We need a mobile powered operating table for eye and ear theatres that can also do general surgery. For head work the patient lies the other way round, so the surgeon can sit at the head with room for his knees. Staff must be able to swap the end sections without tools. Supply it with an adjustable headrest that takes 200 N and two hand rests for the surgeon. We expect 300 tables a year, at a works cost under €14,000.

It moves a 360 kg patient and carries 450 kg standing still. Without pads, the surface should go down to 750 mm or lower and up to 1,050 mm or higher, with the full travel in under 40 seconds. We want 25° of tilt lengthwise and 15° to each side, and 250 mm of shift along the table. The back goes 60° up and 30° down, the leg end 60° up and 80° down. X-rays must pass through the back section. Accessories clamp to standard 25 x 10 mm side rails, no more than 660 mm apart over their outsides. With the hand rests off it must pass a 900 mm doorway, and it should weigh under 380 kg complete.

It runs on 24 V from its own battery, with a 400 W drive and at least 30 minutes of movement per charge, and charges from 115 or 230 V. If the power or any line to a drive fails, the patient stays where he is, and staff can still make every powered movement. It gets wiped down with disinfectant several times a day and must not tip over. We'll certify to IEC 60601-1 and IEC 60601-2-46.

## Design

**1. What a 360 kg patient asks of each movement**

X runs along the top toward the reversed patient's head, and heights are from the floor. The patient weighs 3.53 kN. The masses of the table's own sections are estimates.

| Movement | Worst need | Available at 180 bar |
|---|---|---|
| Lift | 5.4 kN with the parts above | 22.6 kN |
| Pitch | 30° head down, patient 380 mm along and 310 mm above the axis: 1,710 N·m, plus 280 for the top | 2,750 N·m pushing, as here; 2,090 pulling |
| Roll | about 600 N·m at 20°, patient 50 mm off centre | 1,990 N·m |
| Slide | 2.4 kN at 30° | 6.5 kN |
| Back | half the patient at 300 mm, plus its own weight: 660 N·m | 1,110 N·m |
| Leg end | 135 kg person sitting on the tip: 480 N·m, plus up to 150 for the leg end, headrest and hand rests | 1,670 N·m near level |

**2. One pump instead of nine motors**

Electric spindles in the same places would need nine motors, each with its own way to hold the load and a hand drive, which works against the cost aim. One 400 W motor and pump serves nine cylinders through six valves. At 1.15 l/min a 40 mm piston (1,257 mm²) moves at 15 mm/s.

- **Holding:** seven cylinders each carry a counterbalance valve, set to 230 bar, on one port, with a steel pipe to the other. The two lift cylinders share one on the upper rod's end; only their rod sides, which bear no load, are reached by hose. So no hose lies between a valve and the oil that bears the load.
- **No current:** a foot pump delivers the oil. Two selector knobs turn camshafts that press the valves' override pins.
- **Barrels:** S355 tube with a 5 mm wall. The worst pressurised section is the pitch barrel's 47 mm counterbore in 55 mm: 23 × (27.5² + 23.5²)/(27.5² − 23.5²) = 148 MPa. At the edge of the port hole there it is about 2.5 times that, 370 MPa, above S355's yield. How much the welded boss takes off, and the fatigue life, have to be worked out, or the wall made thicker.

**3. 500 mm of lift in a 430 mm space**

At the lowest height there are 430 mm between the column's foot and the top of its cap. A lift cylinder of 250 mm stroke is about 350 mm long when closed. One of 500 mm would be about 600 mm and doesn't fit. So two cylinders stand side by side on the middle of three nested tubes, and each lifts one stage.

The tubes are drawn rectangular S355 with ground guideways, which needs no extrusion die. Bronze blocks run in rows 107 mm apart. The worst pitch load, about 2,000 N·m, puts 2,000/0.107/2 = 9.3 kN on a block of 46 × 25 mm, or 8 MPa. Shims set the play.

**4. Tilting both ways under one bellows**

A milled cross carries the pitch and roll pins, 25 mm in diameter. One upright cylinder serves each axis, on arms of 115 and 135 mm. The pitch arm shrinks to 96 mm at the end of travel, so that cylinder gets a 45 mm bore.

**5. A slide that stays out of the back's way**

The seat beams run on profile rails and four carriages. A single-stage cylinder of 300 mm stroke would be about 150 mm longer closed, so we buy a two-stage one. Its rod floats 1 mm all round in its lug, so the rails alone guide the seat.

**6. Side beams, with X-ray plates between them**

A central spine would be simpler, but it would lie in the X-ray picture. Two box beams of laser-cut 304 sheet carry 12 mm compact laminate instead, and hide the back and leg cylinders. Hollow beams also keep the mass down. The leg end sweeps 160°, so each cylinder there drives a crosshead, and bowed links pass the hinge hub to turn the crank.

**7. Sections that swap ends by hand**

Back and leg end have the same 22 mm sockets. Hardened spigots with sprung hooks stay in the removable sections, and brass buttons release them. The person on the extension's tip puts 1,324 N × 0.28 m / 2 = 185 N·m on each spigot, about 190 MPa. The section's own weight and the notches add to that; the margin to the hardened steel's limit, with IEC 60601-1's safety factor, is still to be calculated.

**8. A headrest that mustn't slip**

200 N at the pad's centre gives up to 17 N·m at a joint as drawn. Links stretched further out give more, and the discs need a sum for that pose. Plain 30 mm discs under about 3 kN of hand clamping hold only 3,000 × 0.15 × 0.011 = 5 N·m. So each link joint has toothed discs.

**9. A base with knee room at one end**

The column stands 190 mm from the middle of the wheelbase, toward the surgeon. The short end's cover stops at x = 380, and its castors reach 426 when they trail outward, while the head lies near x = 900. Batteries and pump fill the long end. Four central-lock castors are braked from a rocker on either side.

**How each family is made**

At 300 a year we avoid large tools.

- **Plates, lugs and cheeks:** laser-cut, drilled in jigs and welded. Bearing seats are cut after welding, since welding moves them.
- **Cross, knuckles, plug blocks:** milled from blocks.
- **Cylinder parts, spigots, liners:** turned. Rods are C45, hardened and chromed.
- **Casing sleeves and floor pan:** folded 304.
- **Base covers:** vacuum-formed ABS with 2° draft, trimmed on a router.
- **Control housing:** the one injection moulding, with 3 mm walls and 3° draft.
- **Bellows:** chloroprene rubber, cured over a core.
- **Pads and plates:** foam poured in two-part moulds, and routed laminate.
- **Side rails:** sawn 25 × 10 bright flat bar.
- **Bought:** power unit, valves, slide cylinder, profile rails, gas springs, castors, batteries, charger and sensors.

**Lines through seven moving joints**

- Hoses and cables climb the column in a standing loop between two clamps.
- An S under the saddle gives for pitch and roll, and a flat U on it gives for the slide.
- The back's hoses hang in a sag inside the seat beams.
- The coils' 24 V runs through the stop keys, so a stop key works without the processor.
- Earth leads bond pan, column and seat.

**Order of assembly**

1. Weld and coat the chassis; fit castors and brake shafts.
2. Fit out the floor pan on the bench and lift it in.
3. Build the column with cylinders, valves and cross; bolt it between the side plates; add the tie bars, and lay the lines of base and column while they are open.
4. Lower the nested casing over it; fit covers, bellows and saddle, and draw the top's lines up through the saddle.
5. Pin seat and back together, screw their carriages to the saddle, then fit the slide cylinder.
6. Connect the lines in the seat and back, fill and bleed.
7. Add plates, rails, plug-in sections and pads.

For service, pads peel off and plates unscrew. Hand holes below reach the ports and pin clips.

**Check against the brief**

- **360 kg moving:** the drives have the force by the sums in section 1, but the barrels' strength at their ports is still open (section 2). In its worst pose pitch needs 1,710 + 280 = 1,990 N·m, and a rating of 1,750 would fall 240 short. So it is rated at 2,200 N·m when pushing, a tenth above the estimated need; this takes 2,200/2,750 × 180 = 144 bar. The frame is to be proved by loading. **450 kg standing:** to be proved by loading.
- **Height:** met, 680 to 1,180 mm. **Time:** met, 33 s.
- **Tilt and shift:** ±30°, ±20° and 300 mm, met with the table raised. At the lowest height the headrest would touch the floor before 25° head down. So the controller stops every movement short of floor and base for the end sections that staff key in, and for headrest and head plate until they do, with the plate fully down and the headrest at pad height; that costs travel near the floor. A headrest hung lower can reach the floor even with the top level, so staff must watch it. That isn't enough: the links need a stop, or a switch that halts the table, and the model has neither yet.
- **Back:** +70° and −40°, met where height, slide and tilt leave room. At the lowest height the head plate would meet the base before −40°.
- **Leg end:** +70° and −90°, met where height, slide and tilt leave room. The controller stops it short of column and floor.
- **X-ray:** met between the back beams, about 370 mm clear, except at the steel crossbar near the head plate. With the slide fully toward the leg end, the column and its control housing come under the plate's last 110 mm.
- **Rails:** met, 600 mm. **Doorway:** met, about 810 mm over castors at their worst angle.
- **Mass:** the sections add up to about 337 kg, under 380; to be weighed.
- **Supply:** 24 V, 400 W and both mains voltages, met. **30 minutes:** to be tested. Half of the 24 Ah at 21 A gives 34 minutes.
- **Failed power:** the holding valves keep the patient in place, and the foot pump can feed every drive. But pitch needs 1,990/2,750 × 180 = 130 bar from it, and the pump's pressure, pedal force and number of strokes aren't settled; they must be before release. **Failed line:** the patient is held, but after a burst hose the movements that it feeds are lost until it is replaced, so that part is missed. Each hose needs a second beside it, with valves that cut off the burst one at both ends without opening the table, and the pump must stop before the tank runs low; room and cost have to be worked out.
- **Knee room:** open beyond the castors, but the headrest's links hang down to about 560 mm when the surface is at 864 mm; to be tried with a seated surgeon. Tall surgeons' knees reach about 600 mm, but links and levers stand out only 62 mm to one side of the middle and 43 mm to the other, 105 mm in all, so a knee can go on either side of them.
- **Section swap and hand rests:** met. Two buttons release each section, once the headrest's two star knobs are loosened by hand, and the hand rests' bars, drawn folded back, swing round to reach x = 1,000, past the head. **Headrest, 200 N:** to be tested.
- **Disinfectant:** to be tested on ABS, rubber and foam.
- **Tipping:** missed, and the first thing to test once the castors have moved. With a 360 kg patient reversed, slid out and tilted 30° head down, I estimate 91 kg·m holding against 71 kg·m tipping, only 1.3 to 1. On the 5° slope of IEC 60601-1, fully raised, the patient leans 0.1 m further out: 71 + 360 × 0.1 = 107 kg·m. The table's own 337 kg, centred roughly 0.6 m up, lean out 0.05 m as well, which leaves 91 − 337 × 0.05 = 74 kg·m holding, and it tips. The short end's castors must move toward the surgeon, which gains 7 kg·m for each 10 mm; how far has to be worked out, and it takes knee room.
- **Standards:** to be tested.
- **Cost:** not costed, so €14,000 isn't shown; parts and working hours must be priced. The single pump, shared cylinder parts, drawn tube and laser-cut frames serve it.

Known trade-off: both leg cylinders hang on one valve, so the two sides can't be moved separately. Still open: the glands' PTFE back-up rings rely on a handbook gap limit and need a pressure test.

**A table that can still tip**

The model below lacks the castors' new place, the second hoses with their valves and the pump's stop, and the stop or switch for the headrest's links. All three hold up its release.

design.py (build123d, millimetres) builds the pieces and their assembly, and ends with product, the parts list, where each made piece names the folder of its shop programs. Part 1 of 6:

FILE: design.py
"""Mobile electrohydraulic operating table in reverse mode, with head plate, back extension, head holder and two hand rests."""

from collections import namedtuple
from contextlib import contextmanager
from functools import cache
from math import acos, atan2, cos, degrees, dist, radians, sin, sqrt, tan

from build123d import *


X, Y, Z = Vector(1, 0, 0), Vector(0, 1, 0), Vector(0, 0, 1)
SIDES = (-1, 1)

# Running gear
CASTOR_X, CASTOR_Y = (-705, 325), 297
WHEEL_D, WHEEL_W, WHEEL_GAP, TRAIL = 125, 24, 28, 38
STEM_D, STEM_Z, CAM_Z = 32, 146, 168  # central-lock castor stem, 32 mm
HEX, CAM_HEX, CAM_HEX_L = 12, 11, 28  # the brake shafts, and their ends in the castor cams' 11 mm hexagon
PEDAL = (-428, 158)
PEDAL_TILT, PEDAL_L, PEDAL_W, PEDAL_Y = 33, 296, 44, 214
BRAKE_LEVER, LEVER_Y, TIE_Y = 28, 161, 154
BRAKE_SHAFTS = [(CASTOR_X[0], CAM_Z), PEDAL, (CASTOR_X[1], CAM_Z)]
TIE_PINS = [(x + BRAKE_LEVER * sin(radians(PEDAL_TILT)), z - BRAKE_LEVER * cos(radians(PEDAL_TILT))) for x, z in BRAKE_SHAFTS]
SHOULDER_THREAD = 11  # ISO 7379; the screws' tips pass under the side plates' lower edge
STOP_REACH = 22  # two pins in each side plate stop the pedal shaft's levers, so that the tie bars never bear a foot's whole force
STOP_ANGLE = radians(PEDAL_TILT) + acos((13 - 8) / BRAKE_LEVER) - acos((13 + 5) / STOP_REACH)
PEDAL_STOPS = [(PEDAL[0] + s * STOP_REACH * sin(STOP_ANGLE), PEDAL[1] - STOP_REACH * cos(STOP_ANGLE)) for s in SIDES]

# Chassis
FRAME_Y, FRAME_T = 167, 20
CROSS_Z, CROSS_T = 188, 20
FOOT_Z, FOOT_T, FOOT_X = 26, 20, (-170, 150)
FOOT_SCREWS = [-140, -75, -10, 55, 120]
SIDE_PLATE = [(-725, 150, 8), (-672, 150, 20), (-652, 142, 20), (-305, 142, 120), (-208, FOOT_Z, 10), (174, FOOT_Z, 10), (240, 150, 60), (345, 150, 8), (345, CROSS_Z), (272, CROSS_Z), (272, 208),
              (215, 198, 50), (182, 155, 40), (174, 107, 8), (-176, 107, 8), (-225, 182, 60), (-285, 212, 60), (-612, 212), (-612, CROSS_Z), (-725, CROSS_Z)]
BRAKE_SWITCH, SWITCH_LEAD = (-255, 103), (-255, 125)
COVER_BOSSES = {"long": [(-686, 225), (-640, 110)], "short": [(344, 225), (330, 130)]}

# Floor pan and what stands in it
PAN_T, PAN_Z, PAN_X, PAN_TOP = 2, 26, (-605, -214), 166
PAN_SCREWS = [(-580, 154), (-500, 154), (-360, 154), (-228, 88)]
BATTERY, BATTERY_X, BATTERY_Y, BATTERY_TAB = (151, 98, 94), (-519, -366), 56, (63, 33)  # 12 V 12 Ah block, with both tabs at one end
BATTERY_PLAY, CLAMP_X, CLAMP_SCREWS = 1, (-565, -322), (-550, -337)
NEST_T, SHELF_T, BOARD, BOARD_X, BOARD_INSET, BOARD_POST = 6, 2, (150, 110), -443, 5, 10
BOARD_PLUGS = {"supply": (-56, -45), "switch": (-38, -45), "contactor": (-20, -45), "brake": (-4, -45), "valves": (48, -43), "sensors": (64, -8), "controls": (64, 26), "height": (36, 45)}
CHARGER_AT, CONTACTOR_AT, PUMP_AT = (-480, 148), (-345, -148), (-245, 0)
MOUNT_H, MOUNT_X, FLANGE_SCREWS = 12, 18, [(u * 31, v * 31) for u in SIDES for v in SIDES]
FOOT_PUMP_Z, FOOT_PUMP_PIVOT, FOOT_HOSE, GROMMET_D, BUSHING_D = 92, (-648, 112), (114, 104), 9, 20  # a hose's end fitting passes the bushing's hole
SUCTION_D, SUCTION_Z = 10, 56  # the foot pump's DN6 suction hose, and its height at the tank
PUMP_BRACKET, PUMP_BRACKET_X, FOOT_PUMP_SCREW_Y = (10, 70, 70), -612, 20  # thickness, width, lower end
PANEL_X, PANEL_Z, PANEL_SCREW_Y = 324, 167, 48
MAINS_Y, SWITCH_Y, EARTH_PIN, EARTH_STUD = -32, (-4.5, 14), (40, 8), (40, -9)  # on the panel
MAINS_BOX, MAINS_WALL, MAINS_SCREWS = (50, 128, 41), 2.5, [(u * 55, v * 15) for u in SIDES for v in SIDES]
GLAND_Y = {"charger": -39, "switch": -13, "column": 13, "pan": 39}  # in the box's back
EARTH_LUGS = {"inlet": (0.7, 180), "column": (6.7, 140), "pin": (7.5, 55), "pan": (8.3, 10)}  # height on the stud, and angle from +y
LUG_END, PAN_EARTH, EARTH_SCREW, SEAT_EARTH = 17, (-372, 148), (-50, 345), (-62, 100)  # the earth lugs' length and places

# Base covers
COVER_WALL, COVER_DRAFT, COVER_EDGE, COVER_SEAM, SEAM_GAP = 3, 2, 7, -112, 1
DECK_Z, BAND_Z, BAND_Y, SKIRT_Z, COVER_LOW = 221, 110, 209, 150, 28
LOBE_R, INLAY_T, INLAY_MARGIN, TAPE_T = 52, 0.8, 8, 0.6
COVER_TRIM = [(-800, SKIRT_Z), (-660, SKIRT_Z, 20), (-640, 138, 20), (-312, 138, 130), (-214, COVER_LOW), (169, COVER_LOW), (232, SKIRT_Z, 70), (420, SKIRT_Z), (420, -20), (-800, -20)]
PEDAL_NOTCH, PANEL_NOTCH, WELL_GAP, WELL_R = 20, (120, 206), 1, 3.5

# Column; it stands LIFT above its lowest place
STAGE_STROKE, LIFT = 250, 184
FIXED_TUBE, MIDDLE_TUBE, TOP_TUBE = (80, 120, 6), (110, 150, 8), (140, 180, 8)  # along x, along y, wall
FIXED_Z, MIDDLE_Z, TOP_Z = (46, 434), (50, 436), (50 + LIFT, 461 + LIFT)
TUBE_R, CAP_T, GROUND = 12, 15, 0.2  # GROUND comes off each face that is a guideway
SHIM_T, THRUST = 0.5, 1.5  # shims are chosen at assembly; THRUST takes a bush's flange and a shim
SLIDER_H, SLIDER_L, SLIDER_PITCH, SLIDER_ROWS, GUIDE_PLAY, SCREW_SUNK = 25, 46, 26, (13, 120), 0.05, 0.5
SLIDER_T = (MIDDLE_TUBE[0] - FIXED_TUBE[0]) / 2 - MIDDLE_TUBE[2] + GROUND - SHIM_T - GUIDE_PLAY
LIFT_Y, ROD_FOOT_H, SEAL_RING_T, FOOT_SLOT = 26.5, 32, 1.5, (15, 85)
ROD_FOOT_SCREWS = [(u * 9, v * 16) for u in SIDES for v in SIDES]
SLEEVE_T, SLEEVE_R, LIP = 1.5, 2.5, (260, 2, 10)
SLEEVES = {"inner": (147, 167, 88, 400), "middle": (151, 171, BAND_Z, 412), "outer": (155, 175, 153 + LIFT, 434 + LIFT)}  # half sizes, bottom, top
SLEEVE_SCREWS, SLEEVE_SCREW_Z = (-110, 110), 97
STAY_X, STAY_Z, STAY_D, FLOAT, TRAP_X, GLIDE = 55, 424 + LIFT, 10, 12, 70, (2.2, 30, 10)  # the outer sleeve hangs on four stays, and can rise by FLOAT
SKIRT_LOW, SKIRT_SCREWS, SKIRT_SCREW_Z, GABLE_Z, BELLOWS_WALL = 515, (-138, -47, 47, 138), 522, 592, 2.5
BELLOWS_CRESTS, BELLOWS_PITCH, BELLOWS_CREST, BELLOWS_VALLEY = 6, 26, (182, 192), (160, 171)
BELLOWS_FIRST, BELLOWS_FLANGE, BELLOWS_FRAME_T = 618, (-128, 137, -140, 140), 6
BELLOWS_SCREWS = [(x, v * 149) for x in (-134, 146) for v in (-1, 0, 1)]
HOUSING_Z, HOUSING_DEPTH, HOUSING_WALL = SKIRT_LOW, 36, 3
HOUSING_FACE = [(-150, -108, 16), (150, -108, 16), (162, 46, 22), (45, 46, 20), (5, 58, 20), (-118, 58, 20), (-162, 22, 16)]
KNOBS, SOCKETS, KEYPAD = [(80, 18), (128, 18)], [(-24, 24), (-78, 24)], (270, 78, -54)
HOUSING_SCREWS, HOOD, SELECTOR_BODY = [(-100, -54), (100, -54)], (-102, 0, 8, 45, 10), (66, 142, 0, 34, 24)  # two ends, bottom, top, depth
KNOB_WELL, CORD_PEG = (54, -4, 8), (-2, 12, 10)  # the corner of the knobs' recess, and its depth; height, diameter and length of the peg under each socket
VALVE_BLOCK, VALVE_Z, VALVE_PITCH = (40, 186, 110), 450, 30
VALVES = ["pitch", "lift", "slide", "back", "legs", "roll"]
VALVE_Y = [VALVE_PITCH * (k - (len(VALVES) - 1) / 2) for k in range(len(VALVES))]
BLOCK_SCREWS = [(y, z) for y in (-2 * VALVE_PITCH, 0, 2 * VALVE_PITCH) for z in (9, 23)]
PORT_Z, VALVE_SCREW_Z, GALLERY_X = {"T": 38, "P": 60, "A": 72}, (29, 81), 12
RISER_X, RISER_Y = {-1: 30, 1: 11}, VALVE_PITCH / 4  # the outlets stand in two staggered rows, 24 apart
VALVE_BODY, COIL_X, COIL_L = (24, 62), 13, 26
CAM_BAR, CAM_BAR_SCREWS = (18, 32), (-37.5, 22.5)  # its height and its screws' distance from the column; their places between the outlets
FITTING_H, ELBOW_H, STUD_L, PORT_DEPTH, SEAL_D = 20, {8: 11, 10: 14}, 8, 12, {8: 14, 10: 16}  # ports are M8x1 and M10x1 to ISO 9974, on flat faces, with bonded seals
HEIGHT_SENSOR, HEIGHT_BOX, JUNCTION_Z, JUNCTION_REACH = (-70, 122), (46, 46, 46, 30), 380, 54
# Three lines leave the outer sleeve through grommets, and drop inside a duct of the bellows into the control housing
DROP_X, DROP_Y, DROP_Z, DUCT, NOTCH_DEPTH = -170, {"controls": -60, "upper cams": -88, "lower cams": -116}, 606, (-180, -128, -50), 17
LOOP_X, LOOP_TOP, LINE_CLAMP_Z = (70, -24, -82), 500, 290  # the lines' standing loop: fixed leg, clamped leg, riser
JAW, JAW_SCREW_Y, LINE_BRACKET = (8, 60, 12), -117, (6, 48, 100, 90)  # the bracket's last size is the height of its hole
LANES = {"controls": (-94, 5), "sensors": (-101, 6), "valves": (-109.5, 8), "tank": (-124.5, 8), "pressure": (-133.5, 8), "earth": (-140.5, 4), "lower": (-146, 5)}  # y, diameter

# Cylinders
BORE, PITCH_BORE, BARREL_WALL, ROD_D, ROD_PLAY, ROD_CORE = 40, 45, 5, 22, 0.05, 6
PLUG_D, PLUG_L = 7, 8  # the expander plug that shuts the lower lift rod's core, in a reamed seat
PRESSURE, HOLDING = 180, 230  # bar: the pump's relief valve, and the counterbalance valves on the cylinders, which hold each axis
BASE_FLANGE, BASE_NOSE, EYE_BASE, PISTON_L, GLAND_IN, GLAND_FLANGE, STUD = 16, 12, 34, 20, 30, 6, 18
PISTON_SLOT = (6, 1.5)  # width and depth, across the face that rests on the base's nose
PISTON_GROOVES, ROD_BUSH, WIPER_T = (3, 11), (32, 5, 17), 4  # the rod's bush: outside, from and to
GLAND_COLLAR, O_RING_Z, O_RING_W = 7, 11.5, 4  # from the gland's inner face; the O-ring's groove lies between the barrel's port and its lead-in
RING_FLOOR, COUNTERBORE = 1.4, 1  # the groove's floor inside the cylinder's bore, and the barrel's counterbore outside it, a side
BACK_UP_T = 1.4  # ISO 3601-4 back-up ring, on the O-ring's dry side
GUIDE_RING, PISTON_SEAL, ROD_SEAL = (1.55, 4), (5.5, 4.2), (4, 5)  # depth and width of their ISO 10766, ISO 7425-1 and ISO 5597 housings
PORT_IN, PORT_D, BOSS_H, PORT_SPREAD = (9, 27), 12, 8, {"lift": 39, "lower lift": 39, "short": -10, "pitch": 0}  # a barrel's two ports lie so many degrees to either side
HOLDING_BODY, HOSE_TAIL, TAIL_AT, PIPE_Z = (44, 26, 20), 14, (8, 13), 5.5  # the holding valve; its hose tails' length, their place across and up, and its pipe's height
LIFT_VALVE, LIFT_TAILS, LIFT_TAIL_Z = (17, 61, -14), (28, 40, 52), -10  # the lift's hangs beside the rod's nut: from, to and underside
EYE, EYE_SHANK, EYE_W, PIN_D, BALL_W = 30, 36, 21, 16, 34  # ISO 12240-4 series K rod end, 66 from its eye to its shank's end
STROKE_SPACER, FLATS = 14.5, {"lift": (13, 25, 32), "lower lift": (19, -16, -4)}  # spanner size; from and to, along the rod from its outer shoulder
Ram = namedtuple("Ram", "bore stroke base neck proud")  # base: its length outside the barrel; neck: the plate that its gland passes; proud: the closed rod beyond the gland
RAMS = {"short": Ram(BORE, 112, EYE_BASE, 0, 1), "pitch": Ram(PITCH_BORE, 118, EYE_BASE, 0, 1), "lift": Ram(BORE, STAGE_STROKE, BASE_FLANGE, CAP_T, 4),
        "lower lift": Ram(BORE, STAGE_STROKE, BASE_FLANGE, 0, 22.5)}

# Cross joint and saddle
AXIS_Z, PITCH_ARM, ROLL_ARM, LUG_REACH, TILT_DROP, FORK = 723, 115, 135, 45, {"pitch": 340, "roll": 323}, 5.3  # FORK: half a cylinder lug, and the play that welding needs
CROSS_PIN, CROSS_BUSH, CROSS_H, CROSS_HALF, CROSS_WINDOW, CROSS_FORK, LUG_T, FORK_LUG_T = 25, 28, 40, (70, 58), (45, 38), 22.5, 20, 10
ROLL_PORT_LEAN, KEEPER_Y, SADDLE_Z, SADDLE_T, SADDLE_X, SADDLE_Y, SADDLE_SIDE = 40, -19, 769, 15, (-141, 160), 170, (10.5, 48)  # the floor ends short of the lowered back plate
GUIDE_X, GUIDE_Z, GUIDE_L, GUIDE_HOLES, CARRIAGE_PITCH = 46, 807, 488, [60 * k - 210 for k in range(8)], 110  # size 20 profile rail
GUIDE_H, CARRIAGE_L, RAIL_SEAT, CHANNEL = 30, 77.5, (452, 28, 8), (20.15, 2)  # 30 from the rail's foot to the carriage's face
CARRIAGE_HOLES, CARRIAGE_DOWELS = [(x, z) for x in (-18, 18) for z in (-16, 16)], [(0, -16), (0, 16)]
SPRING_PIN = (6.05, 16, 1.2, 0.6)  # diameter, length, wall and slot
SLIDE, SLIDE_Y, SLIDE_Z, SLIDE_LUG_X = 150, -104, 810.5, -62
# The slide's cylinder has two stages, so that none of it reaches past the back hinge
SLIDE_TUBES, SLIDE_ROD_D, SLIDE_CLOSED, SLIDE_BARREL_L, SLIDE_FLOOR, SLIDE_HEAD = [(50, 42), (36, 28)], 18, 240, 214, 10, 14  # outside and bore of barrel and stage
SLIDE_BASE_X, SLIDE_PORTS, SLIDE_SCREWS, SLIDE_LUG_T = SLIDE_LUG_X + SLIDE + SLIDE_CLOSED, (20, 190), [(u * 13, v * 34) for u in SIDES for v in SIDES], 15
ROD_LUG_T, ROD_SHOULDER, ROD_FLOAT, ROD_SEAT_D = 20, (12, 16), (1, 0.2), 22  # the rod's screw: its shoulder's diameter and length, its play in the lug across and along, and its head's seat
ROD_THREAD = 16  # ISO 7379
WIRE_Z, WIRE_POST_X = SADDLE_Z + SADDLE_T + 34, -12  # the slide's draw wire runs level, under the hoses, to a sleeve below the second crossbar
TILT_SENSOR, SLIDE_SENSOR, SENSOR_HOLES, SENSOR_LEAD = (-105, 113), (-66, 126), (-10, 10), (-66, 114)
SEAL_LINES, SEAL_W, SEAL_T = [(-79 - 4.8 * k, -9 - 5.5 * k, d) for k, d in enumerate([3] * 3 + [5] * 6 + [3])], 16, 12  # where each line passes the saddle's floor, and its diameter

# Table top
TOP_W, BEAM_Y, BEAM_TOP, BEAM_LOW = 550, 234.5, 852, 738
SEAT_W, SEAT_CHEEK, BEAM_W, CHEEK, LID_T, FLOOR_T = 70, 6, 81, 5, 3, 4
BACK_HINGE, BACK_END, HINGE_D, EAR_R = (-215, 856), -594, 12, 13
LEG_HINGE, LEG_PIN, KNUCKLE_L, KNUCKLE_W, KNUCKLE_LOW, HUB_R = (290, 812), 20, 82, 57.4, -32, 16.5
EXTENSION_X = LEG_HINGE[0] + KNUCKLE_L
EXTENSION_L = 280
EXTENSION_END = EXTENSION_X + EXTENSION_L
EXTENSION_BELLY = [(0, 746), (155, 746), (203, 776), (EXTENSION_L, 785)]
BACK_BASE_PIN, BACK_ROD_PIN = (-526, 771), (-204, 787)
BACK_PORT_LEAN, SADDLE_FACE = 30, BEAM_Y - SEAT_W / 2 - RAIL_SEAT[2] + CHANNEL[1] - GUIDE_H - SHIM_T
LEG_BASE_PIN, CRANK, CRANK_ANGLE, LINK_L, LINK_T, CROSSHEAD_Z = (-120, 800), 45, -57, 100, 8, 767
CRANK_PIN = (LEG_HINGE[0] + CRANK * cos(radians(CRANK_ANGLE)), LEG_HINGE[1] + CRANK * sin(radians(CRANK_ANGLE)))
CROSSHEAD = (CRANK_PIN[0] - sqrt(LINK_L**2 - (CRANK_PIN[1] - CROSSHEAD_Z) ** 2), CROSSHEAD_Z)
SHOE_D, SEAT_FLOOR_X, SEAT_LID_X, TRACK_X, TRACK = 49.4, (-200, 256), (-195, 246), (128, 256), (6, 8)
HAND_HOLES = {"seat": [(-135, -25), (55, 125)], "back": [(-520, -425), (-350, -290)], "extension": []}  # in the lids, over the ports and clips
GREASE_PLUG, DRAIN_PLUG_Z, KNUCKLE_SENSOR_Z, BACK_SENSOR = (185, 748), 770, 822, (-430, 825)
CROSSBAR, SEAT_BARS, BACK_BAR, EXTENSION_BAR = (50, 15), (-50, 218), -565, 470
GALLERIES, MANIFOLD_Y, MANIFOLD_Z, MANIFOLD_SCREWS = [20 * k - 18 for k in range(6)], (10, 90), (815, 828, 837), [(-38, 26), (-38, 65)]  # bottom, galleries, top
GALLERY_AXES = {"back": SIDES, "legs": SIDES, "slide": (-1,)}  # two galleries each, and the sides that they open to
GALLERY_SIDES = [sides for sides in GALLERY_AXES.values() for _ in SIDES]
INLET_Y, HOSE_Z, HOSE_HOLES = [26 + 9 * k for k in range(6)], 839, [(-8, 835), (22, 835)]
HOSE_SAG = [(-112, 836), (-160, 782), (-198, 822)]  # the back's hoses hang between the two cylinders' pins, and give as the back rises
PLATE_T, PAD_T, PAD_EDGE, SEAT_TONGUE = 12, 60, 9, (360, 180)  # the seat plate runs on between the knuckles
PLATES = {"head": (-931, -655), "back": (BACK_END, -245), "seat": (-190, 250), "extension": (EXTENSION_X + 50, EXTENSION_END)}  # the extension's edge swings clear over the seat pad
PADS = {"head": (-931, -625), "back": (-590, -218), "seat": (-212, EXTENSION_X - 2), "extension": (EXTENSION_X + 2, EXTENSION_END)}
PAD_WING, PAD_LIP = (250, 44), (30, 36)  # the seat pad's corners thin out from here, by so much; the length and height of the chamfer under the extension pad's lip
PLATE_SCREWS = {"back": (-535, -275), "seat": (-160, 150), "extension": (445, 575)}
RAIL, RAIL_Y, RAIL_Z, SPACER_D = (25, 10), 290, 837, 16  # standard side rail, 25 x 10
RAILS = {"seat": (436, (116, 151, 352, 387)), "short": (238, (18, 189)), "knuckle": (48, (14, 34)), "end": (560, (110, 450))}  # length, screws
SEAT_RAIL_X, BACK_RAIL_X, KNUCKLE_RAIL_X, EXTENSION_RAIL_X, HEAD_RAIL_X = -204, -535, LEG_HINGE[0] + 38, 647, -692

# Plug-in joints
SPIGOT_D, SPIGOT_Z, SPIGOT_L, SPIGOT_NOSE, SPIGOT_PLAY, SPIGOT_SCREW = 22, 812, 42, (15, 8), 0.1, (30, 8.5)  # the screw's seat: from the plug face, and from the axis
LATCH_IN, LATCH_UP, LATCH_D, BUTTON_D, HOOK_SLEEVE, LATCH_PLATE_T = 21, 17.5, 10, 20, (8, 40), 4
HOOK_T, HOOK_L, HOOK_BODY, HOOK_TIP, WINDOW_D = 8, 26.5, (-0.5, 9), (8.4, 13.8), 12  # half its length; the tip's length and its reach from the axis
BLOCK_W, BLOCK_Z, SOCKET_L, LATCH_WAIST, BUTTON_TRAVEL = BEAM_W - 2 * CHEEK, (789, 849), 50, 18, 4
HOOK_SLOT, HOOK_FLOOR = (60, HOOK_T + 0.2, 3.2), HOOK_BODY[0] - BUTTON_TRAVEL - 0.2  # length, width and corners
LINER_D, LINER_RIM, LINER_L, SOCKET_SCREW = 25, 32, 45, (17, 797)  # the screw: from the plug face, and its height

# Head plate
HEAD_HINGE, HEAD_RANGE, PLUG_NOSE, PLUG_LOW = (-650, 838), (-45, 25), -661, 785
ARM_T, SLOT_Y, SLOT_W, SLOT_X, ARM_Z = 12, 29, 12.8, -634, (795, 830)
GAS_EYE, GAS_TIP = (-647, 797), (-868, 812)
TIP_X, TIP_BAR, HEAD_RAIL_Z = -910, (20, 35), 812.5
PAD_HINGE, PAD_HINGE_Y, PAD_TILT, RELEASE_X, RELEASE_BEND = (-915, 843), 140, 25, -955, 16
RELEASE_RISE, RELEASE_PIVOT, RELEASE_LIFT = 23, (-6, -14), 5  # above the gas spring's axis and along it, from its eye

# Head holder
HOLDER_BAR, HOLDER_BAR_X, HOLDER_T, LEVER_T = 25, 678, 20, 8
DISC_D, DISC_T, DISC_TEETH, TOOTH_H, DISC_PIN_X = 30, 4, 48, 1.4, 10.5  # a pair of toothed discs in each joint
HOLDER_JOINTS = [(818, 775), (822, 675), (965, 579), (949, 738)]
CAM_R, CAM_THROW, CAM_FLAT, CAM_T, CAM_GAP, CAM_TAIL, BARREL_NUT_D, THRUST_T = 11, 1.5, 0.15, 6, 9, 24, 12, 2  # the two eccentric levers
CAM_LEVERS = {"Bracket lever": (HOLDER_JOINTS[0], (872, 750), (898, 645), 18), "Elbow lever": (HOLDER_JOINTS[2], (886, 564), (806, 622), 8)}  # joint, knee, tip, width
HOLDER_POST_X, HOLDER_POST_Z, HOLDER_CLAMP_Z, HORSESHOE_Z = 981, (722, 940), (856, 905), 964
HORSESHOE_X, HORSESHOE_R, HORSESHOE_W, HORSESHOE_T = (800, 1002), 100, 62, (5, 50)

# Hand rests
REST_POST, REST_SWING, REST_BAR, REST_BAR_Z, REST_SLIDER, REST_OFFSET = (583, 336), 24.5, (440, 12, 25), 701, 130, 14
REST_ROD, REST_ROD_Z, REST_BEND, REST_BALL, BALL_D = 16, (477, 838), 30, (355, 485, 922), 24
REST_BOARD, REST_YAW, REST_TILT, REST_PAD_T, HOLDER_Z, RING_SCREWS = (400, 112, 90, 8), 53, 10.5, 42, (808, 871), (-19, 19)
BALL_POST_Z, PUSH_PIN, REST_TAPER = 840, (6, 80), 4  # the swing bar's cone is 1 in 4 a side
STRAPS, STRAP_W, STRAP_T = {"Forearm strap": (-100, 48), "Wrist strap": (70, 30)}, 40, 1.5  # place along the board, room for the arm
CLAMP_MOUTH, CLAMP_LIP, CLAMP_PLAY, CLAMP_SCREW_Y, SLIDER_PLAY, SLIDER_ROOM = 17, 6, 0.2, 5, 0.3, 2

# Standard screws by thread: pitch, clearance hole, key; cap head's diameter; button head's diameter
PITCH = {3: 0.5, 4: 0.7, 5: 0.8, 6: 1, 8: 1.25, 10: 1.5, 16: 2}
CLEAR = {3: 3.4, 4: 4.5, 5: 5.5, 6: 6.6, 8: 9, 10: 11, 16: 17}
KEY = {3: 2.5, 4: 3, 5: 4, 6: 5, 8: 6, 10: 8, 16: 14}
SMALL_KEY = {3: 2, 4: 2.5, 5: 3, 6: 4, 8: 5, 10: 6, 16: 10}
CAP_HEAD = {3: 5.5, 4: 7, 5: 8.5, 6: 10, 8: 13, 10: 16}
BUTTON_HEAD = {3: 5.7, 4: 7.6, 5: 9.5, 6: 10.5}
CLINCH = {4: (5.4, 7.9, 2), 5: (6.4, 8.7, 2), 6: (8.7, 11, 4)}  # self-clinching nuts: hole, body, height
SUNK_HEAD = {4: 8.96, 5: 11.2, 6: 13.44, 8: 17.92, 10: 22.4, 16: 33.6}
CLIPS = {8: (6, 12, 0.7), 10: (8, 16, 1), 12: (9, 18.5, 1.1), 16: (12, 23, 1.3), 20: (19, 24.2, 1.2), 25: (23.9, 29.9, 1.2)}  # DIN 6799 and DIN 471 by pin: groove, outside, thickness
CRANK_CLIP, CRANK_TAIL = (15.2, 19.6, 1), 3  # DIN 471 on the legs' crank pins, whose short tails pass between the crosshead's tracks


# ---------------------------------------------------------------- sketches and features


def closed_face(runs):
    """A face from runs of one point or of three (an arc), joined by straight lines."""
    edges = []
    for run, following in zip(runs, runs[1:] + runs[:1]):
        if len(run) == 3:
            edges.append(Edge.make_three_point_arc(*run))
        if (run[-1] - following[0]).length > 1e-6:
            edges.append(Edge.make_line(run[-1], following[0]))
    face = Face(Wire(edges))
    return face if face.normal_at().Z > 0 else -face


def outline(corners):
    """A face through corners (u, v), or (u, v, radius) where the corner is rounded."""
    points, runs = [Vector(c[0], c[1]) for c in corners], []
    for k, (corner, here) in enumerate(zip(corners, points)):
        back, ahead = (points[k - 1] - here).normalized(), (points[(k + 1) % len(points)] - here).normalized()
        radius, half = corner[2] if len(corner) > 2 else 0, acos(max(-1, min(1, back.dot(ahead)))) / 2
        runs.append([here + back * (radius / tan(half)), here + (back + ahead).normalized() * (radius / sin(half) - radius), here + ahead * (radius / tan(half))] if radius else [here])
    return closed_face(runs)


def belt(circles):
    """The face inside a belt laid anticlockwise round circles (u, v, radius); a negative radius is a hollow, none a corner."""
    circles = [(*c, 0)[:3] for c in circles]
    normals = [atan2(b[1] - a[1], b[0] - a[0]) - acos((a[2] - b[2]) / dist(a[:2], b[:2])) for a, b in zip(circles, circles[1:] + circles[:1])]
    runs = []
    for k, (u, v, radius) in enumerate(circles):
        turn = (normals[k] - normals[k - 1]) % radians(360) - radians(360) * (radius < 0)
        runs.append([Vector(u + radius * cos(normals[k - 1] + turn * f), v + radius * sin(normals[k - 1] + turn * f)) for f in ((0, 0.5, 1) if radius else (0,))])
    return closed_face(runs)


def rectangle(u0, u1, v0, v1, radius=0):
    return outline([(u0, v0, radius), (u1, v0, radius), (u1, v1, radius), (u0, v1, radius)])


def hexagon(flats):
    return outline([(flats / sqrt(3) * cos(radians(60 * k)), flats / sqrt(3) * sin(radians(60 * k))) for k in range(6)])


def both_sides(half):
    """Corners given for +v, followed by their mirror images."""
    return half + [(c[0], -c[1], *c[2:]) for c in half[::-1]]


def about(origin, corners):
    return [(c[0] - origin[0], c[1] - origin[1], *c[2:]) for c in corners]


def side_plate(face, thickness, y=0, mode=Mode.ADD):
    """Extrudes a face drawn in x and z evenly about y."""
    extrude(Plane.XZ.offset(-y - thickness / 2) * face, thickness, mode=mode)


def end_plate(face, x0, x1, mode=Mode.ADD):
    """Extrudes a face drawn in y and z from x0 to x1."""
    extrude(Plane.YZ.offset(x0) * face, x1 - x0, mode=mode)


def flat_plate(face, z0, z1, mode=Mode.ADD):
    extrude(Plane.XY.offset(z0) * face, z1 - z0, mode=mode)


def block(x0, x1, y0, y1, z0, z1, radius=0, mode=Mode.ADD):
    flat_plate(rectangle(x0, x1, y0, y1, radius), z0, z1, mode)


def turned(profile, plane=Plane.XY, mode=Mode.ADD):
    """Revolves corners (radius, height) about the plane's normal."""
    revolve(plane * (Plane.XZ * outline(profile)), Axis(plane.origin, plane.z_dir), mode=mode)


def boss(start, along, diameter, length, mode=Mode.ADD):
    with Locations(Plane(origin=start, z_dir=along)):
        Cylinder(diameter / 2, length, align=(Align.CENTER, Align.CENTER, Align.MIN), mode=mode)


def drill(points, along, diameter, depth, sink=0):
    """Holes from the points; sink is the diameter of a 90 degree countersink. A hole at a thread's size is tapped."""
    radius = diameter / 2
    mouth = [(sink / 2, 0), (radius, sink / 2 - radius)] if sink else [(radius, 0)]
    for point in points:
        turned([(0, 0), *mouth, (radius, depth), (0, depth)], Plane(origin=point, z_dir=along), Mode.SUBTRACT)


def cross_holes(points, diameter, width):
    """Holes along y at (x, z), through a piece of that width."""
    drill([(x, -width / 2, z) for x, z in points], Y, diameter, width)


def sunk_holes(points, along, thread, depth):
    drill(points, along, CLEAR[thread], depth, SUNK_HEAD[thread])


def ring(bore, outside, length):
    with BuildPart() as part:
        turned([(bore / 2, 0), (outside / 2, 0), (outside / 2, length), (bore / 2, length)])
    return part.part


def round_bar(diameter, length):
    with BuildPart() as part:
        boss((0, 0, 0), Z, diameter, length)
    return part.part


def bar(x, y, z):
    """A plain bar about its centre."""
    with BuildPart() as part:
        Box(x, y, z)
    return part.part


def rail_screws(kind, start, way):
    return [start + way * along for along in RAILS[kind][1]]


# ---------------------------------------------------------------- chassis and running gear


def make_side_plate():
    with BuildPart() as part:
        side_plate(outline(SIDE_PLATE), FRAME_T)
        cross_holes(BRAKE_SHAFTS, 20, FRAME_T)
        cross_holes(PEDAL_STOPS, 10, FRAME_T)
        cross_holes([(x, FOOT_Z + FOOT_T / 2) for x in FOOT_SCREWS], CLEAR[8], FRAME_T)
        cross_holes(PAN_SCREWS + [(x, SLEEVE_SCREW_Z) for x in SLEEVE_SCREWS], 5, FRAME_T)
        cross_holes([BRAKE_SWITCH], 8, FRAME_T)
        cross_holes([SWITCH_LEAD], 12, FRAME_T)
    return part.part


def make_cross_plate(end):
    """Carries two castors and the cover of that end."""
    half = {"long": [(-612, 187), (-618, 243, -50), (CASTOR_X[0], CASTOR_Y, 42), (-720, 190, 20), (-710, 45, -50)],
            "short": [(334, 84, -10), (355, 112, 12), (CASTOR_X[1], CASTOR_Y, 42), (272, 187)]}[end]
    with BuildPart() as part:
        flat_plate(belt(both_sides(half)), 0, CROSS_T)
        drill([(x, s * y, 0) for x, y in COVER_BOSSES[end] for s in SIDES], Z, CLEAR[4], CROSS_T)
        if end == "short":
            drill([(PANEL_X, s * PANEL_SCREW_Y, CROSS_T / 2) for s in SIDES], -X, 4, 14)
    return part.part


def make_foot_pump_bracket():
    """Hangs from the long cross plate's edge, and takes a foot's whole force."""
    thickness, width, low = PUMP_BRACKET
    with BuildPart() as part:
        end_plate(outline([(-width / 2, low, 6), (width / 2, low, 6), (width / 2, CROSS_Z + CROSS_T), (-width / 2, CROSS_Z + CROSS_T)]), 0, thickness)
        drill([(0, s * FOOT_PUMP_SCREW_Y, FOOT_PUMP_Z) for s in SIDES], X, CLEAR[6], thickness)
    return part.part


def make_castor_socket():
    height = CROSS_Z - STEM_Z
    with BuildPart() as part:
        turned([(STEM_D / 2 + 0.6, 0), (35, 0), (36, 1), (36, 6), (27, 8), (27, height), (STEM_D / 2, height), (STEM_D / 2, 0.6)])
        cross_holes([(0, CAM_Z - STEM_Z)], 16, 60)
        drill([(27, 0, CAM_Z - STEM_Z)], -X, 8, 15)
    return part.part


def make_castor_stem():
    with BuildPart() as part:
        turned([(0, -30), (11, -30), (11, -10), (28, -10), (28, 0), (STEM_D / 2 - 0.03, 0), (STEM_D / 2 - 0.03, 40), (15, 41), (0, 41)])
        cross_holes([(0, CAM_Z - STEM_Z)], 20, 40)
    return part.part


def make_castor_cam():
    with BuildPart() as part:
        boss((0, -12, 0), Y, 19.9, 24)
        side_plate(hexagon(CAM_HEX - 0.04), 24, mode=Mode.SUBTRACT)
    return part.part


def make_castor_housing():
    """About the swivel axis, from the floor; the hood wraps the wheels' upper half."""
    radius, top = WHEEL_D / 2, STEM_Z - 10.2
    with BuildPart() as part:
        boss((TRAIL, -WHEEL_GAP / 2 - WHEEL_W + 2, radius), Y, WHEEL_D + 12, WHEEL_GAP + 2 * WHEEL_W - 4)
        side_plate(outline([(TRAIL, radius), (TRAIL + 90, radius + 45), (TRAIL + 90, -20), (-60, -20), (-60, radius - 12)]), 90, mode=Mode.SUBTRACT)
        turned([(0, 42), (22, 42, 6), (33, 70, 30), (33, top, 4), (0, top)])
        boss((TRAIL, -WHEEL_GAP / 2, radius), Y, WHEEL_D - 30, WHEEL_GAP)
        for s in SIDES:
            drill([(TRAIL, s * (WHEEL_GAP / 2 - 0.5), radius)], Y * s, WHEEL_D + 4, 40)
        drill([(TRAIL, -20, radius)], Y, 12.1, 40)
        drill([(0, 0, top)], -Z, 22.1, 20.2)
    return part.part


def make_castor_wheels():
    """Both wheel bodies on their axle, along z."""
    inner, outer, rim = WHEEL_GAP / 2, WHEEL_GAP / 2 + WHEEL_W, WHEEL_D / 2 - 9
    with BuildPart() as part:
        turned(both_sides([(0, outer + 3), (rim - 8, outer + 2), (rim, outer - 1), (rim, inner), (6, inner)]))
    return part.part


def make_castor_tyre():
    radius = WHEEL_D / 2
    with BuildPart() as part:
        turned([(radius - 9, 0), (radius, 0, 4), (radius, WHEEL_W, 6), (radius - 9, WHEEL_W)])
    return part.part


def make_cam_shaft():
    """Its outer end is milled down to the castor's hexagon."""
    length = CASTOR_Y + 14 - LEVER_Y + 4
    with BuildPart() as part:
        flat_plate(hexagon(HEX), 0, length - CAM_HEX_L)
        flat_plate(hexagon(CAM_HEX), length - CAM_HEX_L, length)
    return part.part


def make_pedal_shaft():
    length = 2 * (PEDAL_Y + 24)
    with BuildPart() as part:
        flat_plate(hexagon(HEX), 0, length)
        drill([(0, 0, 0)], Z, 5, 16)
        drill([(0, 0, length)], -Z, 5, 16)
    return part.part


def make_hex_bush():
    with BuildPart() as part:
        turned([(0, -1.8), (12, -1.8), (12, 0), (9.9, 0), (9.9, FRAME_T), (0, FRAME_T)])
        flat_plate(hexagon(HEX), -2, FRAME_T, Mode.SUBTRACT)
    return part.part


def make_brake_lever():
    with BuildPart() as part:
        side_plate(belt([(0, 0, 13), (0, -BRAKE_LEVER, 8)]), 8)
        side_plate(hexagon(HEX + 0.2), 8, mode=Mode.SUBTRACT)
        cross_holes([(0, -BRAKE_LEVER)], 6, 8)
        drill([(0, 0, 13)], -Z, 4, 9)
    return part.part


def make_tie_bar():
    """Joins the three brake levers of one side, and dips under the column's casing."""
    first, middle, last = TIE_PINS
    with BuildPart() as part:
        side_plate(belt([(*first, 8), (*middle, 8), (-310, 106, -20), (-208, 84, 20), (182, 84, 20), (256, 120, -20), (*last, 8),
                         (246, 136, 20), (172, 100, -20), (-198, 100, -20), (-300, 122, 20), (-440, 163, -20)]), 5)
        cross_holes(TIE_PINS, 8.1, 5)
    return part.part


def make_brake_pedal():
    """The rocker: straight running at one end, brake at the other, free swivel when level."""
    half = PEDAL_L / 2
    with BuildPart() as part:
        side_plate(outline([(-half, 10, 2), (-half, 4, 2), (0, -17, 60), (half, 4, 2), (half, 10, 2)]), PEDAL_W, PEDAL_W / 2)
        flat_plate(outline([(-half, 0, 6), (half, 0, 6), (half, PEDAL_W, 30), (-half, PEDAL_W, 30)]), -20, 20, Mode.INTERSECT)
        side_plate(hexagon(HEX + 0.1), PEDAL_W, PEDAL_W / 2, Mode.SUBTRACT)
        drill([(0, PEDAL_W, 0)], -Y, HEX, PEDAL_W)  # the broach's pilot
        drill([(0, PEDAL_W, 0)], -Y, 16, PEDAL_W - 24)
    return part.part


def make_floor_pan():
    half, bend, inner = FRAME_Y + FRAME_T + PAN_T, 2, PAN_Z + PAN_T
    with BuildPart() as part:
        end_plate(outline([(-half, PAN_TOP), (-half, PAN_Z, bend + PAN_T), (half, PAN_Z, bend + PAN_T), (half, PAN_TOP),
                           (half - PAN_T, PAN_TOP), (half - PAN_T, inner, bend), (PAN_T - half, inner, bend), (PAN_T - half, PAN_TOP)]), PAN_X[0] + 7, PAN_X[1])
        side_plate(outline([(PAN_X[0], 138), (PAN_X[0], PAN_Z, bend + PAN_T), (PAN_X[0] + 7, PAN_Z), (PAN_X[0] + 7, inner), (PAN_X[0] + PAN_T, inner, bend), (PAN_X[0] + PAN_T, 138)]), 2 * half - 14)
        for s in SIDES:
            block(PAN_X[0] - 1, PAN_X[0] + 3, s * 140, s * half, 118, 140, mode=Mode.SUBTRACT)
        side_plate(outline([(-255, PAN_TOP), (PAN_X[1], 120), (PAN_X[1], PAN_TOP)]), 2 * half, mode=Mode.SUBTRACT)
        side_plate(rectangle(PEDAL[0] - 11, PEDAL[0] + 11, PEDAL[1] - 11, PAN_TOP + 10, 8), 2 * half, mode=Mode.SUBTRACT)
        cross_holes(PAN_SCREWS, CLEAR[5], 2 * half)
        cross_holes([BRAKE_SWITCH], 12, 2 * half)
        drill([side_point(SWITCH_LEAD, -half)], Y, GROMMET_D, PAN_T)
        drill([(x, 0, PAN_Z) for x in CLAMP_SCREWS], Z, 8, PAN_T)
        drill([(*PAN_EARTH, PAN_Z)], Z, CLINCH[6][0], PAN_T)
        drill([(PUMP_AT[0] + s * MOUNT_X, PUMP_AT[1], PAN_Z) for s in SIDES], Z, CLEAR[6], PAN_T)
        drill([(at[0] + s * reach, at[1], PAN_Z) for at, reach in ((CHARGER_AT, 86), (CONTACTOR_AT, 28)) for s in SIDES], Z, CLINCH[4][0], PAN_T)
        block(PAN_X[0] - 1, PAN_X[0] + 3, -PUMP_BRACKET[1] / 2 - 3, PUMP_BRACKET[1] / 2 + 3, PUMP_BRACKET[2] - 4, 140, mode=Mode.SUBTRACT)
        drill([(PAN_X[0], s * FOOT_HOSE[0], FOOT_HOSE[1]) for s in SIDES], X, BUSHING_D, PAN_T)
    return part.part


def make_battery_nest():
    """Welded into the pan; each window takes two blocks, and the web between them takes the clamp's screws."""
    x0, x1, half = BATTERY_X[0] - BATTERY[0] / 2 - BATTERY_PLAY, BATTERY_X[1] + BATTERY[0] / 2 + BATTERY_PLAY, BATTERY[1] / 2 + BATTERY_PLAY
    with BuildPart() as part:
        block(x0 - 5, x1 + 5, -BATTERY_Y - half - 7, BATTERY_Y + half + 7, 0, NEST_T, 6)
        for s in SIDES:
            block(x0, x1, s * BATTERY_Y - half, s * BATTERY_Y + half, 0, NEST_T, 3, Mode.SUBTRACT)
        drill([(x, 0, 0) for x in CLAMP_SCREWS], Z, 6, NEST_T)
    return part.part


def board_holes():
    return [(u * (BOARD[0] / 2 - BOARD_INSET), v * (BOARD[1] / 2 - BOARD_INSET)) for u in SIDES for v in SIDES]


def make_battery_clamp():
    """Holds the four blocks down, well clear of their tabs, and carries the control board."""
    with BuildPart() as part:
        block(*CLAMP_X, -BOARD[1] / 2 - 3, BOARD[1] / 2 + 3, 0, SHELF_T, 6)
        drill([(x, 0, 0) for x in CLAMP_SCREWS], Z, CLEAR[6], SHELF_T)
        drill([(BOARD_X + x, y, 0) for x, y in board_holes()], Z, 4.2, SHELF_T)  # self-clinching standoffs M3
    return part.part


def make_control_board():
    with BuildPart() as part:
        block(-BOARD[0] / 2, BOARD[0] / 2, -BOARD[1] / 2, BOARD[1] / 2, 0, 1.6)
        drill([(x, y, 0) for x, y in board_holes()], Z, 3.2, 1.6)
    return part.part


def make_battery():
    """Its plus tab is the one at +y."""
    x, y = BATTERY_TAB
    with BuildPart() as part:
        block(-BATTERY[0] / 2, BATTERY[0] / 2, -BATTERY[1] / 2, BATTERY[1] / 2, 0, BATTERY[2], 4)
        for s in SIDES:
            block(x - 4, x + 4, s * y - 3, s * y + 3, BATTERY[2], BATTERY[2] + 6)
    return part.part


def make_battery_link():
    """Pushed onto the inboard tabs of one pack's two blocks: the plus of one and the minus of the other."""
    tab = BATTERY_Y - BATTERY_TAB[1]
    with BuildPart() as part:
        block(-7, 7, -tab - 7, tab + 7, 1, 13, 3)
        for s in SIDES:
            block(-3.96, 3.96, s * tab - 3.1, s * tab + 3.1, 1, 6, mode=Mode.SUBTRACT)
    return part.part


def make_flanged_box(length, width, height, reach):
    """A bought unit that stands on two lugs."""
    with BuildPart() as part:
        block(-length / 2, length / 2, -width / 2, width / 2, 0, height, 3)
        block(-reach - 6, reach + 6, -10, 10, 0, 3, 3)
        drill([(s * reach, 0, 0) for s in SIDES], Z, CLEAR[4], 3)
    return part.part


def make_pump():
    with BuildPart() as part:
        block(-38, 38, -22, 22, 0, 78, 4)
        drill([(s * MOUNT_X, 0, 0) for s in SIDES], Z, 6, 10)
        cross_holes([(u, 40 + v) for u, v in FLANGE_SCREWS], CLEAR[5], 44)
        boss((0, 0, 78), Z, 20, 14)  # relief valve
    return part.part


def make_pump_motor():
    with BuildPart() as part:
        block(-38, 38, -38, 38, 0, 6, 6)
        drill([(*at, 0) for at in FLANGE_SCREWS], Z, CLEAR[5], 6)
        turned([(0, 0), (36, 0), (36, 104), (38, 104), (38, 116, 5), (12, 116), (12, 120), (0, 120)])
    return part.part


def make_oil_tank():
    """From the pump's face; y is up. The cylinders take 0.6 l between all in and all out."""
    with BuildPart() as part:
        flat_plate(outline([(-47, -44, 8), (41, -44, 8), (41, 106, 8), (-5, 106, 8), (-47, 68, 8)]), 0, 122)
        boss((20, 106, 50), Y, 22, 12)  # filler and breather
        drill([(*at, 0) for at in FLANGE_SCREWS], Z, 5, 13)  # brass inserts
    return part.part


def make_rubber_mount():
    with BuildPart() as part:
        turned([(3, 0), (12.5, 0), (12.5, MOUNT_H), (3, MOUNT_H), (3, MOUNT_H + 8), (0, MOUNT_H + 8), (0, 8), (3, 8)])
    return part.part


def make_foot_pump():
    """About its pedal's pivot."""
    back, low = PUMP_BRACKET_X - FOOT_PUMP_PIVOT[0], FOOT_PUMP_Z - FOOT_PUMP_PIVOT[1]
    with BuildPart() as part:
        side_plate(outline([(-12, -42), (back, -42), (back, 12), (-12, 12, 10)]), 64)
        side_plate(outline([(-13, -14), (12, -14), (12, 13), (-13, 13)]), 24.4, mode=Mode.SUBTRACT)
        cross_holes([(0, 0)], 10.1, 64)
        drill([(back, s * FOOT_PUMP_SCREW_Y, low) for s in SIDES], -X, 6, 14)
    return part.part


def make_foot_pump_pedal():
    with BuildPart() as part:
        side_plate(belt([(0, 0, 9), (-60, 0, 4)]), 24)
        block(-98, -48, -45, 45, -4, 4, 10)
        boss((0, -32, 0), Y, 10, 64)
    return part.part


def make_supply_panel():
    """Drawn from its back face; it is the mains box's lid. Openings for a fused IEC 60320 C14 inlet (27.5 x 31), two rocker switches, the equipotential pin and the earth stud."""
    with BuildPart() as part:
        end_plate(rectangle(-66, 66, -23, CROSS_Z + CROSS_T - PANEL_Z, 4), 0, 2)
        end_plate(rectangle(MAINS_Y - 13.75, MAINS_Y + 13.75, -15.5, 15.5), 0, 2, Mode.SUBTRACT)
        for y in SWITCH_Y:
            end_plate(rectangle(y - 6.45, y + 6.45, -9.6, 9.6), 0, 2, Mode.SUBTRACT)
        drill([(0, *at) for at in (EARTH_PIN, EARTH_STUD)], X, 6, 2)
        drill([(0, *at) for at in MAINS_SCREWS], X, CLEAR[3], 2)
        drill([(0, s * PANEL_SCREW_Y, CROSS_Z + CROSS_T / 2 - PANEL_Z) for s in SIDES], X, CLEAR[4], 2)
    return part.part

def make_mains_box():
    """From the panel's back; its gasket lies in its rim."""
    depth, y, z = MAINS_BOX[0], MAINS_BOX[1] / 2, MAINS_BOX[2] / 2
    with BuildPart() as part:
        end_plate(rectangle(-y, y, -z, z, 5), -depth, 0)
        end_plate(rectangle(MAINS_WALL - y, y - MAINS_WALL, MAINS_WALL - z, z - MAINS_WALL, 5 - MAINS_WALL), 5 - depth, 0, Mode.SUBTRACT)
        for at in MAINS_SCREWS:
            boss((0, *at), -X, 8, depth)
        drill([(0, *at) for at in MAINS_SCREWS], -X, 3, 9)  # brass inserts
        drill([(-depth, y, 0) for y in GLAND_Y.values()], X, 12, 5)
    return part.part


def make_cable_gland():
    """M12; its thread points along -z."""
    with BuildPart() as part:
        turned([(3, -8), (6, -8), (6, 5.5), (8.35, 5.5), (8.35, 16), (8, 17), (6, 22), (3, 22)])
        flat_plate(hexagon(15), 0, 3.5)
        drill([(0, 0, 0)], Z, 6, 3.5)
    return part.part


def make_mains_inlet():
    """IEC 60320 C14 with a fuse drawer under the socket. Its flange lies on a gasket, and a sprung flap shuts both."""
    with BuildPart() as part:
        block(-13.6, 13.6, -15.4, 15.4, -22, 0)
        block(-17, 17, -19, 19, 0, 4, 3)
        side_plate(outline([(-14.2, -2.05), (-13, -9), (13, -9), (14.2, -2.05)]), 8)  # barbs
        block(-16, 16, -18, 15, 4, 6.5, 3)  # the flap, its grip and its hinge
        block(-6, 6, -21, -17, 5, 6.5, 1)
        boss((-12, 16.5, 5), X, 4.5, 24)
    return part.part


def make_rocker_switch():
    with BuildPart() as part:
        block(-9.5, 9.5, -6.35, 6.35, -11, 0)
        block(-3.9, 3.9, -2.4, 2.4, -17.1, -11)
        side_plate(outline([(-10.2, -2.05), (-9, -9), (9, -9), (10.2, -2.05)]), 6)  # barbs
        block(-11.7, 11.7, -8.7, 8.7, 0, 3, 2)  # a silicone boot wraps bezel and rocker, and seals on the panel
        side_plate(outline([(-9.3, 3), (9.3, 3), (9.3, 6.2, 1), (-9.3, 4.2, 1)]), 12)
    return part.part


def make_grommet(hole, bore, wall):
    """Its barb snaps behind a wall of that thickness."""
    neck = hole / 2 - 0.05
    with BuildPart() as part:
        turned([(bore / 2, -1), (neck + 1.3, -1), (neck + 1.3, 0), (neck, 0), (neck, wall), (neck + 0.45, wall), (neck - 0.4, wall + 1.5), (bore / 2, wall + 1.5)])
    return part.part


def make_earth_lug():
    """A ring terminal; its crimp barrel points along x."""
    with BuildPart() as part:
        flat_plate(belt([(0, 0, 6), (10, 0, 2)]), 0, 0.8)
        boss((8, 0, 2.1), X, 4, LUG_END - 8)
        drill([(0, 0, 0)], Z, 6.4, 0.8)
    return part.part


def make_earth_pin():
    with BuildPart() as part:
        turned([(0, -10), (3, -10), (3, 0), (7, 0), (7, 4), (3, 4), (3, 20, 1.5), (0, 20)])
    return part.part


# ---------------------------------------------------------------- base covers


def cover_plan(end, inset):
    """The outline at deck height; it runs on past the seam."""
    half = {"long": [(-60, 200 - inset), (-612, 240, -40), (CASTOR_X[0], CASTOR_Y, LOBE_R), (-707, 185, 50), (-713, 40, -45)],
            "short": [(346, 66, -14), (365, 92, 12), (CASTOR_X[1], CASTOR_Y, LOBE_R), (243, 235, -30), (-150, 205 - inset)]}[end]
    return belt([(*c[:2], c[2] - inset) if len(c) > 2 else c for c in both_sides(half)])


def cover_crown(inset):
    """Seen from the side: long deck, ridge, the two humps with the column's well between them, short deck."""
    curves = [(268, 121, 100), (159, 118, -8), (-160, 118, -8), (-318, 63, 158), (-292, 218, 8), (-310, 218, 8), (-321, 227, -6)]
    return belt([(-800, -10), (420, -10), (420, DECK_Z - inset), *[(u, v, r - inset) for u, v, r in curves], (-800, DECK_Z - inset)])


@cache
def cover_form(end, inset):
    """The solid inside the cover's outer face, or inside a face that lies inset under it."""
    lean = tan(radians(COVER_DRAFT))
    with BuildPart() as form:
        extrude(cover_plan(end, inset - DECK_Z * lean), DECK_Z + 15, taper=COVER_DRAFT)
        walls = [f for f in form.faces() if abs(f.normal_at().Z) < 0.1 and not (f.normal_at().X * (1 if end == "long" else -1) > 0.99 and abs(f.center().Y) < 1)]
        side_plate(cover_crown(inset), 800, mode=Mode.INTERSECT)
        rim = [e for e in form.edges() if e.bounding_box().min.Z > BAND_Z - inset - 1 and any(f.distance_to(e @ 0.5) < 1e-3 for f in walls) and abs((e % 0.5).Z) < 0.995]
        fillet(rim, COVER_EDGE - inset)
        if end == "long":
            half, top, radius = BAND_Y - inset, BAND_Z - inset, COVER_EDGE - inset
            end_plate(outline([(-half - top * lean, 0), (half + top * lean, 0), (half, top, radius), (-half, top, radius)]), -300 + inset, -70)
    return form.part


def make_cover(end):
    way = 1 if end == "long" else -1
    half_x, half_y = (size + WELL_GAP for size in SLEEVES["inner"][:2])
    with BuildPart() as part:
        add(cover_form(end, 0))
        add(cover_form(end, COVER_WALL), mode=Mode.SUBTRACT)
        block(COVER_SEAM - way * SEAM_GAP / 2, COVER_SEAM + way * 200, -400, 400, -10, 300, mode=Mode.SUBTRACT)
        side_plate(outline(COVER_TRIM), 800, mode=Mode.SUBTRACT)
        block(-half_x, half_x, -half_y, half_y, 60, 130, WELL_R, Mode.SUBTRACT)
        if end == "long":
            side_plate(belt([(*PEDAL, PEDAL_NOTCH / 2), (PEDAL[0], 100, PEDAL_NOTCH / 2)]), 800, mode=Mode.SUBTRACT)
        else:
            block(PANEL_X - 4, PANEL_X + 20, -PANEL_NOTCH[0] / 2, PANEL_NOTCH[0] / 2, 100, PANEL_NOTCH[1], mode=Mode.SUBTRACT)
    return part.part


def make_inlay(end, thickness=INLAY_T):
    with BuildPart() as part:
        flat_plate(cover_plan(end, INLAY_MARGIN), 0, thickness)
        block(*((-323, 0) if end == "long" else (-200, 272)), -400, 400, 0, thickness, mode=Mode.SUBTRACT)
    return part.part


def make_cover_boss():
    return ring(4, 24, DECK_Z - COVER_WALL - CROSS_Z - CROSS_T)


# ---------------------------------------------------------------- cylinders: z runs from the base's outer face toward the rod


def barrel_length(kind):
    return RAMS[kind].stroke + BASE_NOSE + PISTON_L + GLAND_IN


def barrel_ports(kind):
    """Where each port meets the barrel's outside, and the way out."""
    radius, spread = RAMS[kind].bore / 2 + BARREL_WALL, PORT_SPREAD[kind]
    return [(out * radius + Z * z, out) for z, out in ((PORT_IN[0], X.rotate(Axis.Z, spread)), (barrel_length(kind) - PORT_IN[1], X.rotate(Axis.Z, -spread)))]


def gland_thread(bore):
    return bore + 5


def make_barrel(kind):
    """Honed tube. The gland's thread and the rod side's port lie in a counterbore, and a cone leads the piston's seal past them into the bore."""
    length, bore, thread = barrel_length(kind), RAMS[kind].bore / 2, gland_thread(RAMS[kind].bore) / 2
    with BuildPart() as part:
        turned([(bore, 0), (bore + BARREL_WALL, 0), (bore + BARREL_WALL, length), (thread + 0.5, length), (thread, length - 0.5), (thread, length - 12), (bore + COUNTERBORE, length - 14.5),
                (bore + COUNTERBORE, length - GLAND_IN), (bore, length - GLAND_IN - 4)])
        for at, out in barrel_ports(kind):
            drill([at], -out, PORT_D, BARREL_WALL + 2)
    return part.part


def make_port_boss():
    """From the barrel's outside; its faced top is the fitting's seat."""
    with BuildPart() as part:
        turned([(4, -3), (PORT_D / 2 - 0.05, -3), (PORT_D / 2 - 0.05, 0), (7, 0), (7, BOSS_H), (4, BOSS_H)])
    return part.part


def make_base(kind):
    """Its nose stops the piston clear of the port."""
    bore, flange = RAMS[kind].bore / 2, RAMS[kind].base
    outside, end = bore + BARREL_WALL, flange + BASE_NOSE
    with BuildPart() as part:
        turned([(0, 0), (outside - 1, 0), (outside, 1), (outside, flange), (bore - 0.1, flange), (bore - 0.1, flange + 2.5), (bore - 0.6, flange + 3), (14, flange + 3), (14, end - 0.5), (13.5, end), (0, end)])
        drill([(0, 0, 0)], Z, 16, EYE_SHANK + 6 if flange == EYE_BASE else 22)
    return part.part


def groove(radius, start, size, way):
    """The corners of a groove of that depth and width, going up; way is 1 where it is cut outward from a bore."""
    floor = radius + way * size[0]
    return [(floor, start), (floor, start + size[1])]


def make_rod_gland(kind):
    """From its inner face: bush, rod seal and wiper inside, an O-ring and its back-up ring outside. A long one passes through a plate, which its flange bears on."""
    bore, rod, clear = RAMS[kind].bore / 2, ROD_D / 2, ROD_D / 2 + 0.2
    land, thread, outside, seat = bore + COUNTERBORE - 0.05, gland_thread(2 * bore) / 2, bore + BARREL_WALL, GLAND_IN + RAMS[kind].neck
    top, ring_floor = seat + GLAND_FLANGE, bore - RING_FLOOR
    wet, dry = O_RING_Z - O_RING_W / 2, O_RING_Z + O_RING_W / 2 + BACK_UP_T  # the groove's walls
    bush, _, shoulder = ROD_BUSH
    inside = [(bush / 2 + 0.3, 0), (bush / 2, 0.5), (bush / 2, shoulder), *groove(rod, shoulder, ROD_SEAL, 1), (clear, shoulder + ROD_SEAL[1]), (clear, top - WIPER_T), (rod + 4, top - WIPER_T), (rod + 4, top)]
    neck = [(land, GLAND_IN), (thread, GLAND_IN), (thread + 0.1, GLAND_IN + 1), (thread + 0.1, seat)] if RAMS[kind].neck else [(land, seat)]
    with BuildPart() as part:
        turned([(18, 0), (18, GLAND_COLLAR), (land - 0.5, GLAND_COLLAR), (land, GLAND_COLLAR + 1), (land, wet), (ring_floor, wet), (ring_floor, dry), (land, dry), (land, 18), (thread, 19.5), (thread, 27), (land, 27),
                *neck, (outside, seat), (outside, top - 1), (outside - 1, top), *inside[::-1]])
        drill([(18, 0, 2.5)], -X, 3, 6)  # lets oil past the piston at the end of its stroke
        drill([(0, s * 20, top) for s in SIDES], -Z, 4, 3.5)  # for a pin spanner
    return part.part


def make_ram_piston(bore, slotted=False):
    """The slot keeps the way from a hollow rod's core to the whole piston open when the piston rests on the base."""
    land, grooves = bore / 2 - 0.2, []
    for start, size in zip(PISTON_GROOVES, (GUIDE_RING, PISTON_SEAL)):
        grooves += [(land, start), *groove(bore / 2, start, size, -1), (land, start + size[1])]
    with BuildPart() as part:
        turned([(8, 0), (land - 0.5, 0), (land, 1), *grooves, (land, PISTON_L - 1), (land - 0.5, PISTON_L), (8, PISTON_L)])
        if slotted:
            block(-bore, bore, -PISTON_SLOT[0] / 2, PISTON_SLOT[0] / 2, 0, PISTON_SLOT[1], mode=Mode.SUBTRACT)
    return part.part


def rod_length(kind):
    ram = RAMS[kind]
    return ram.stroke + GLAND_IN + ram.neck + GLAND_FLANGE + ram.proud


def closed_length(kind):
    """Pin to pin."""
    return 2 * EYE + RAMS[kind].base + BASE_NOSE + PISTON_L + rod_length(kind)
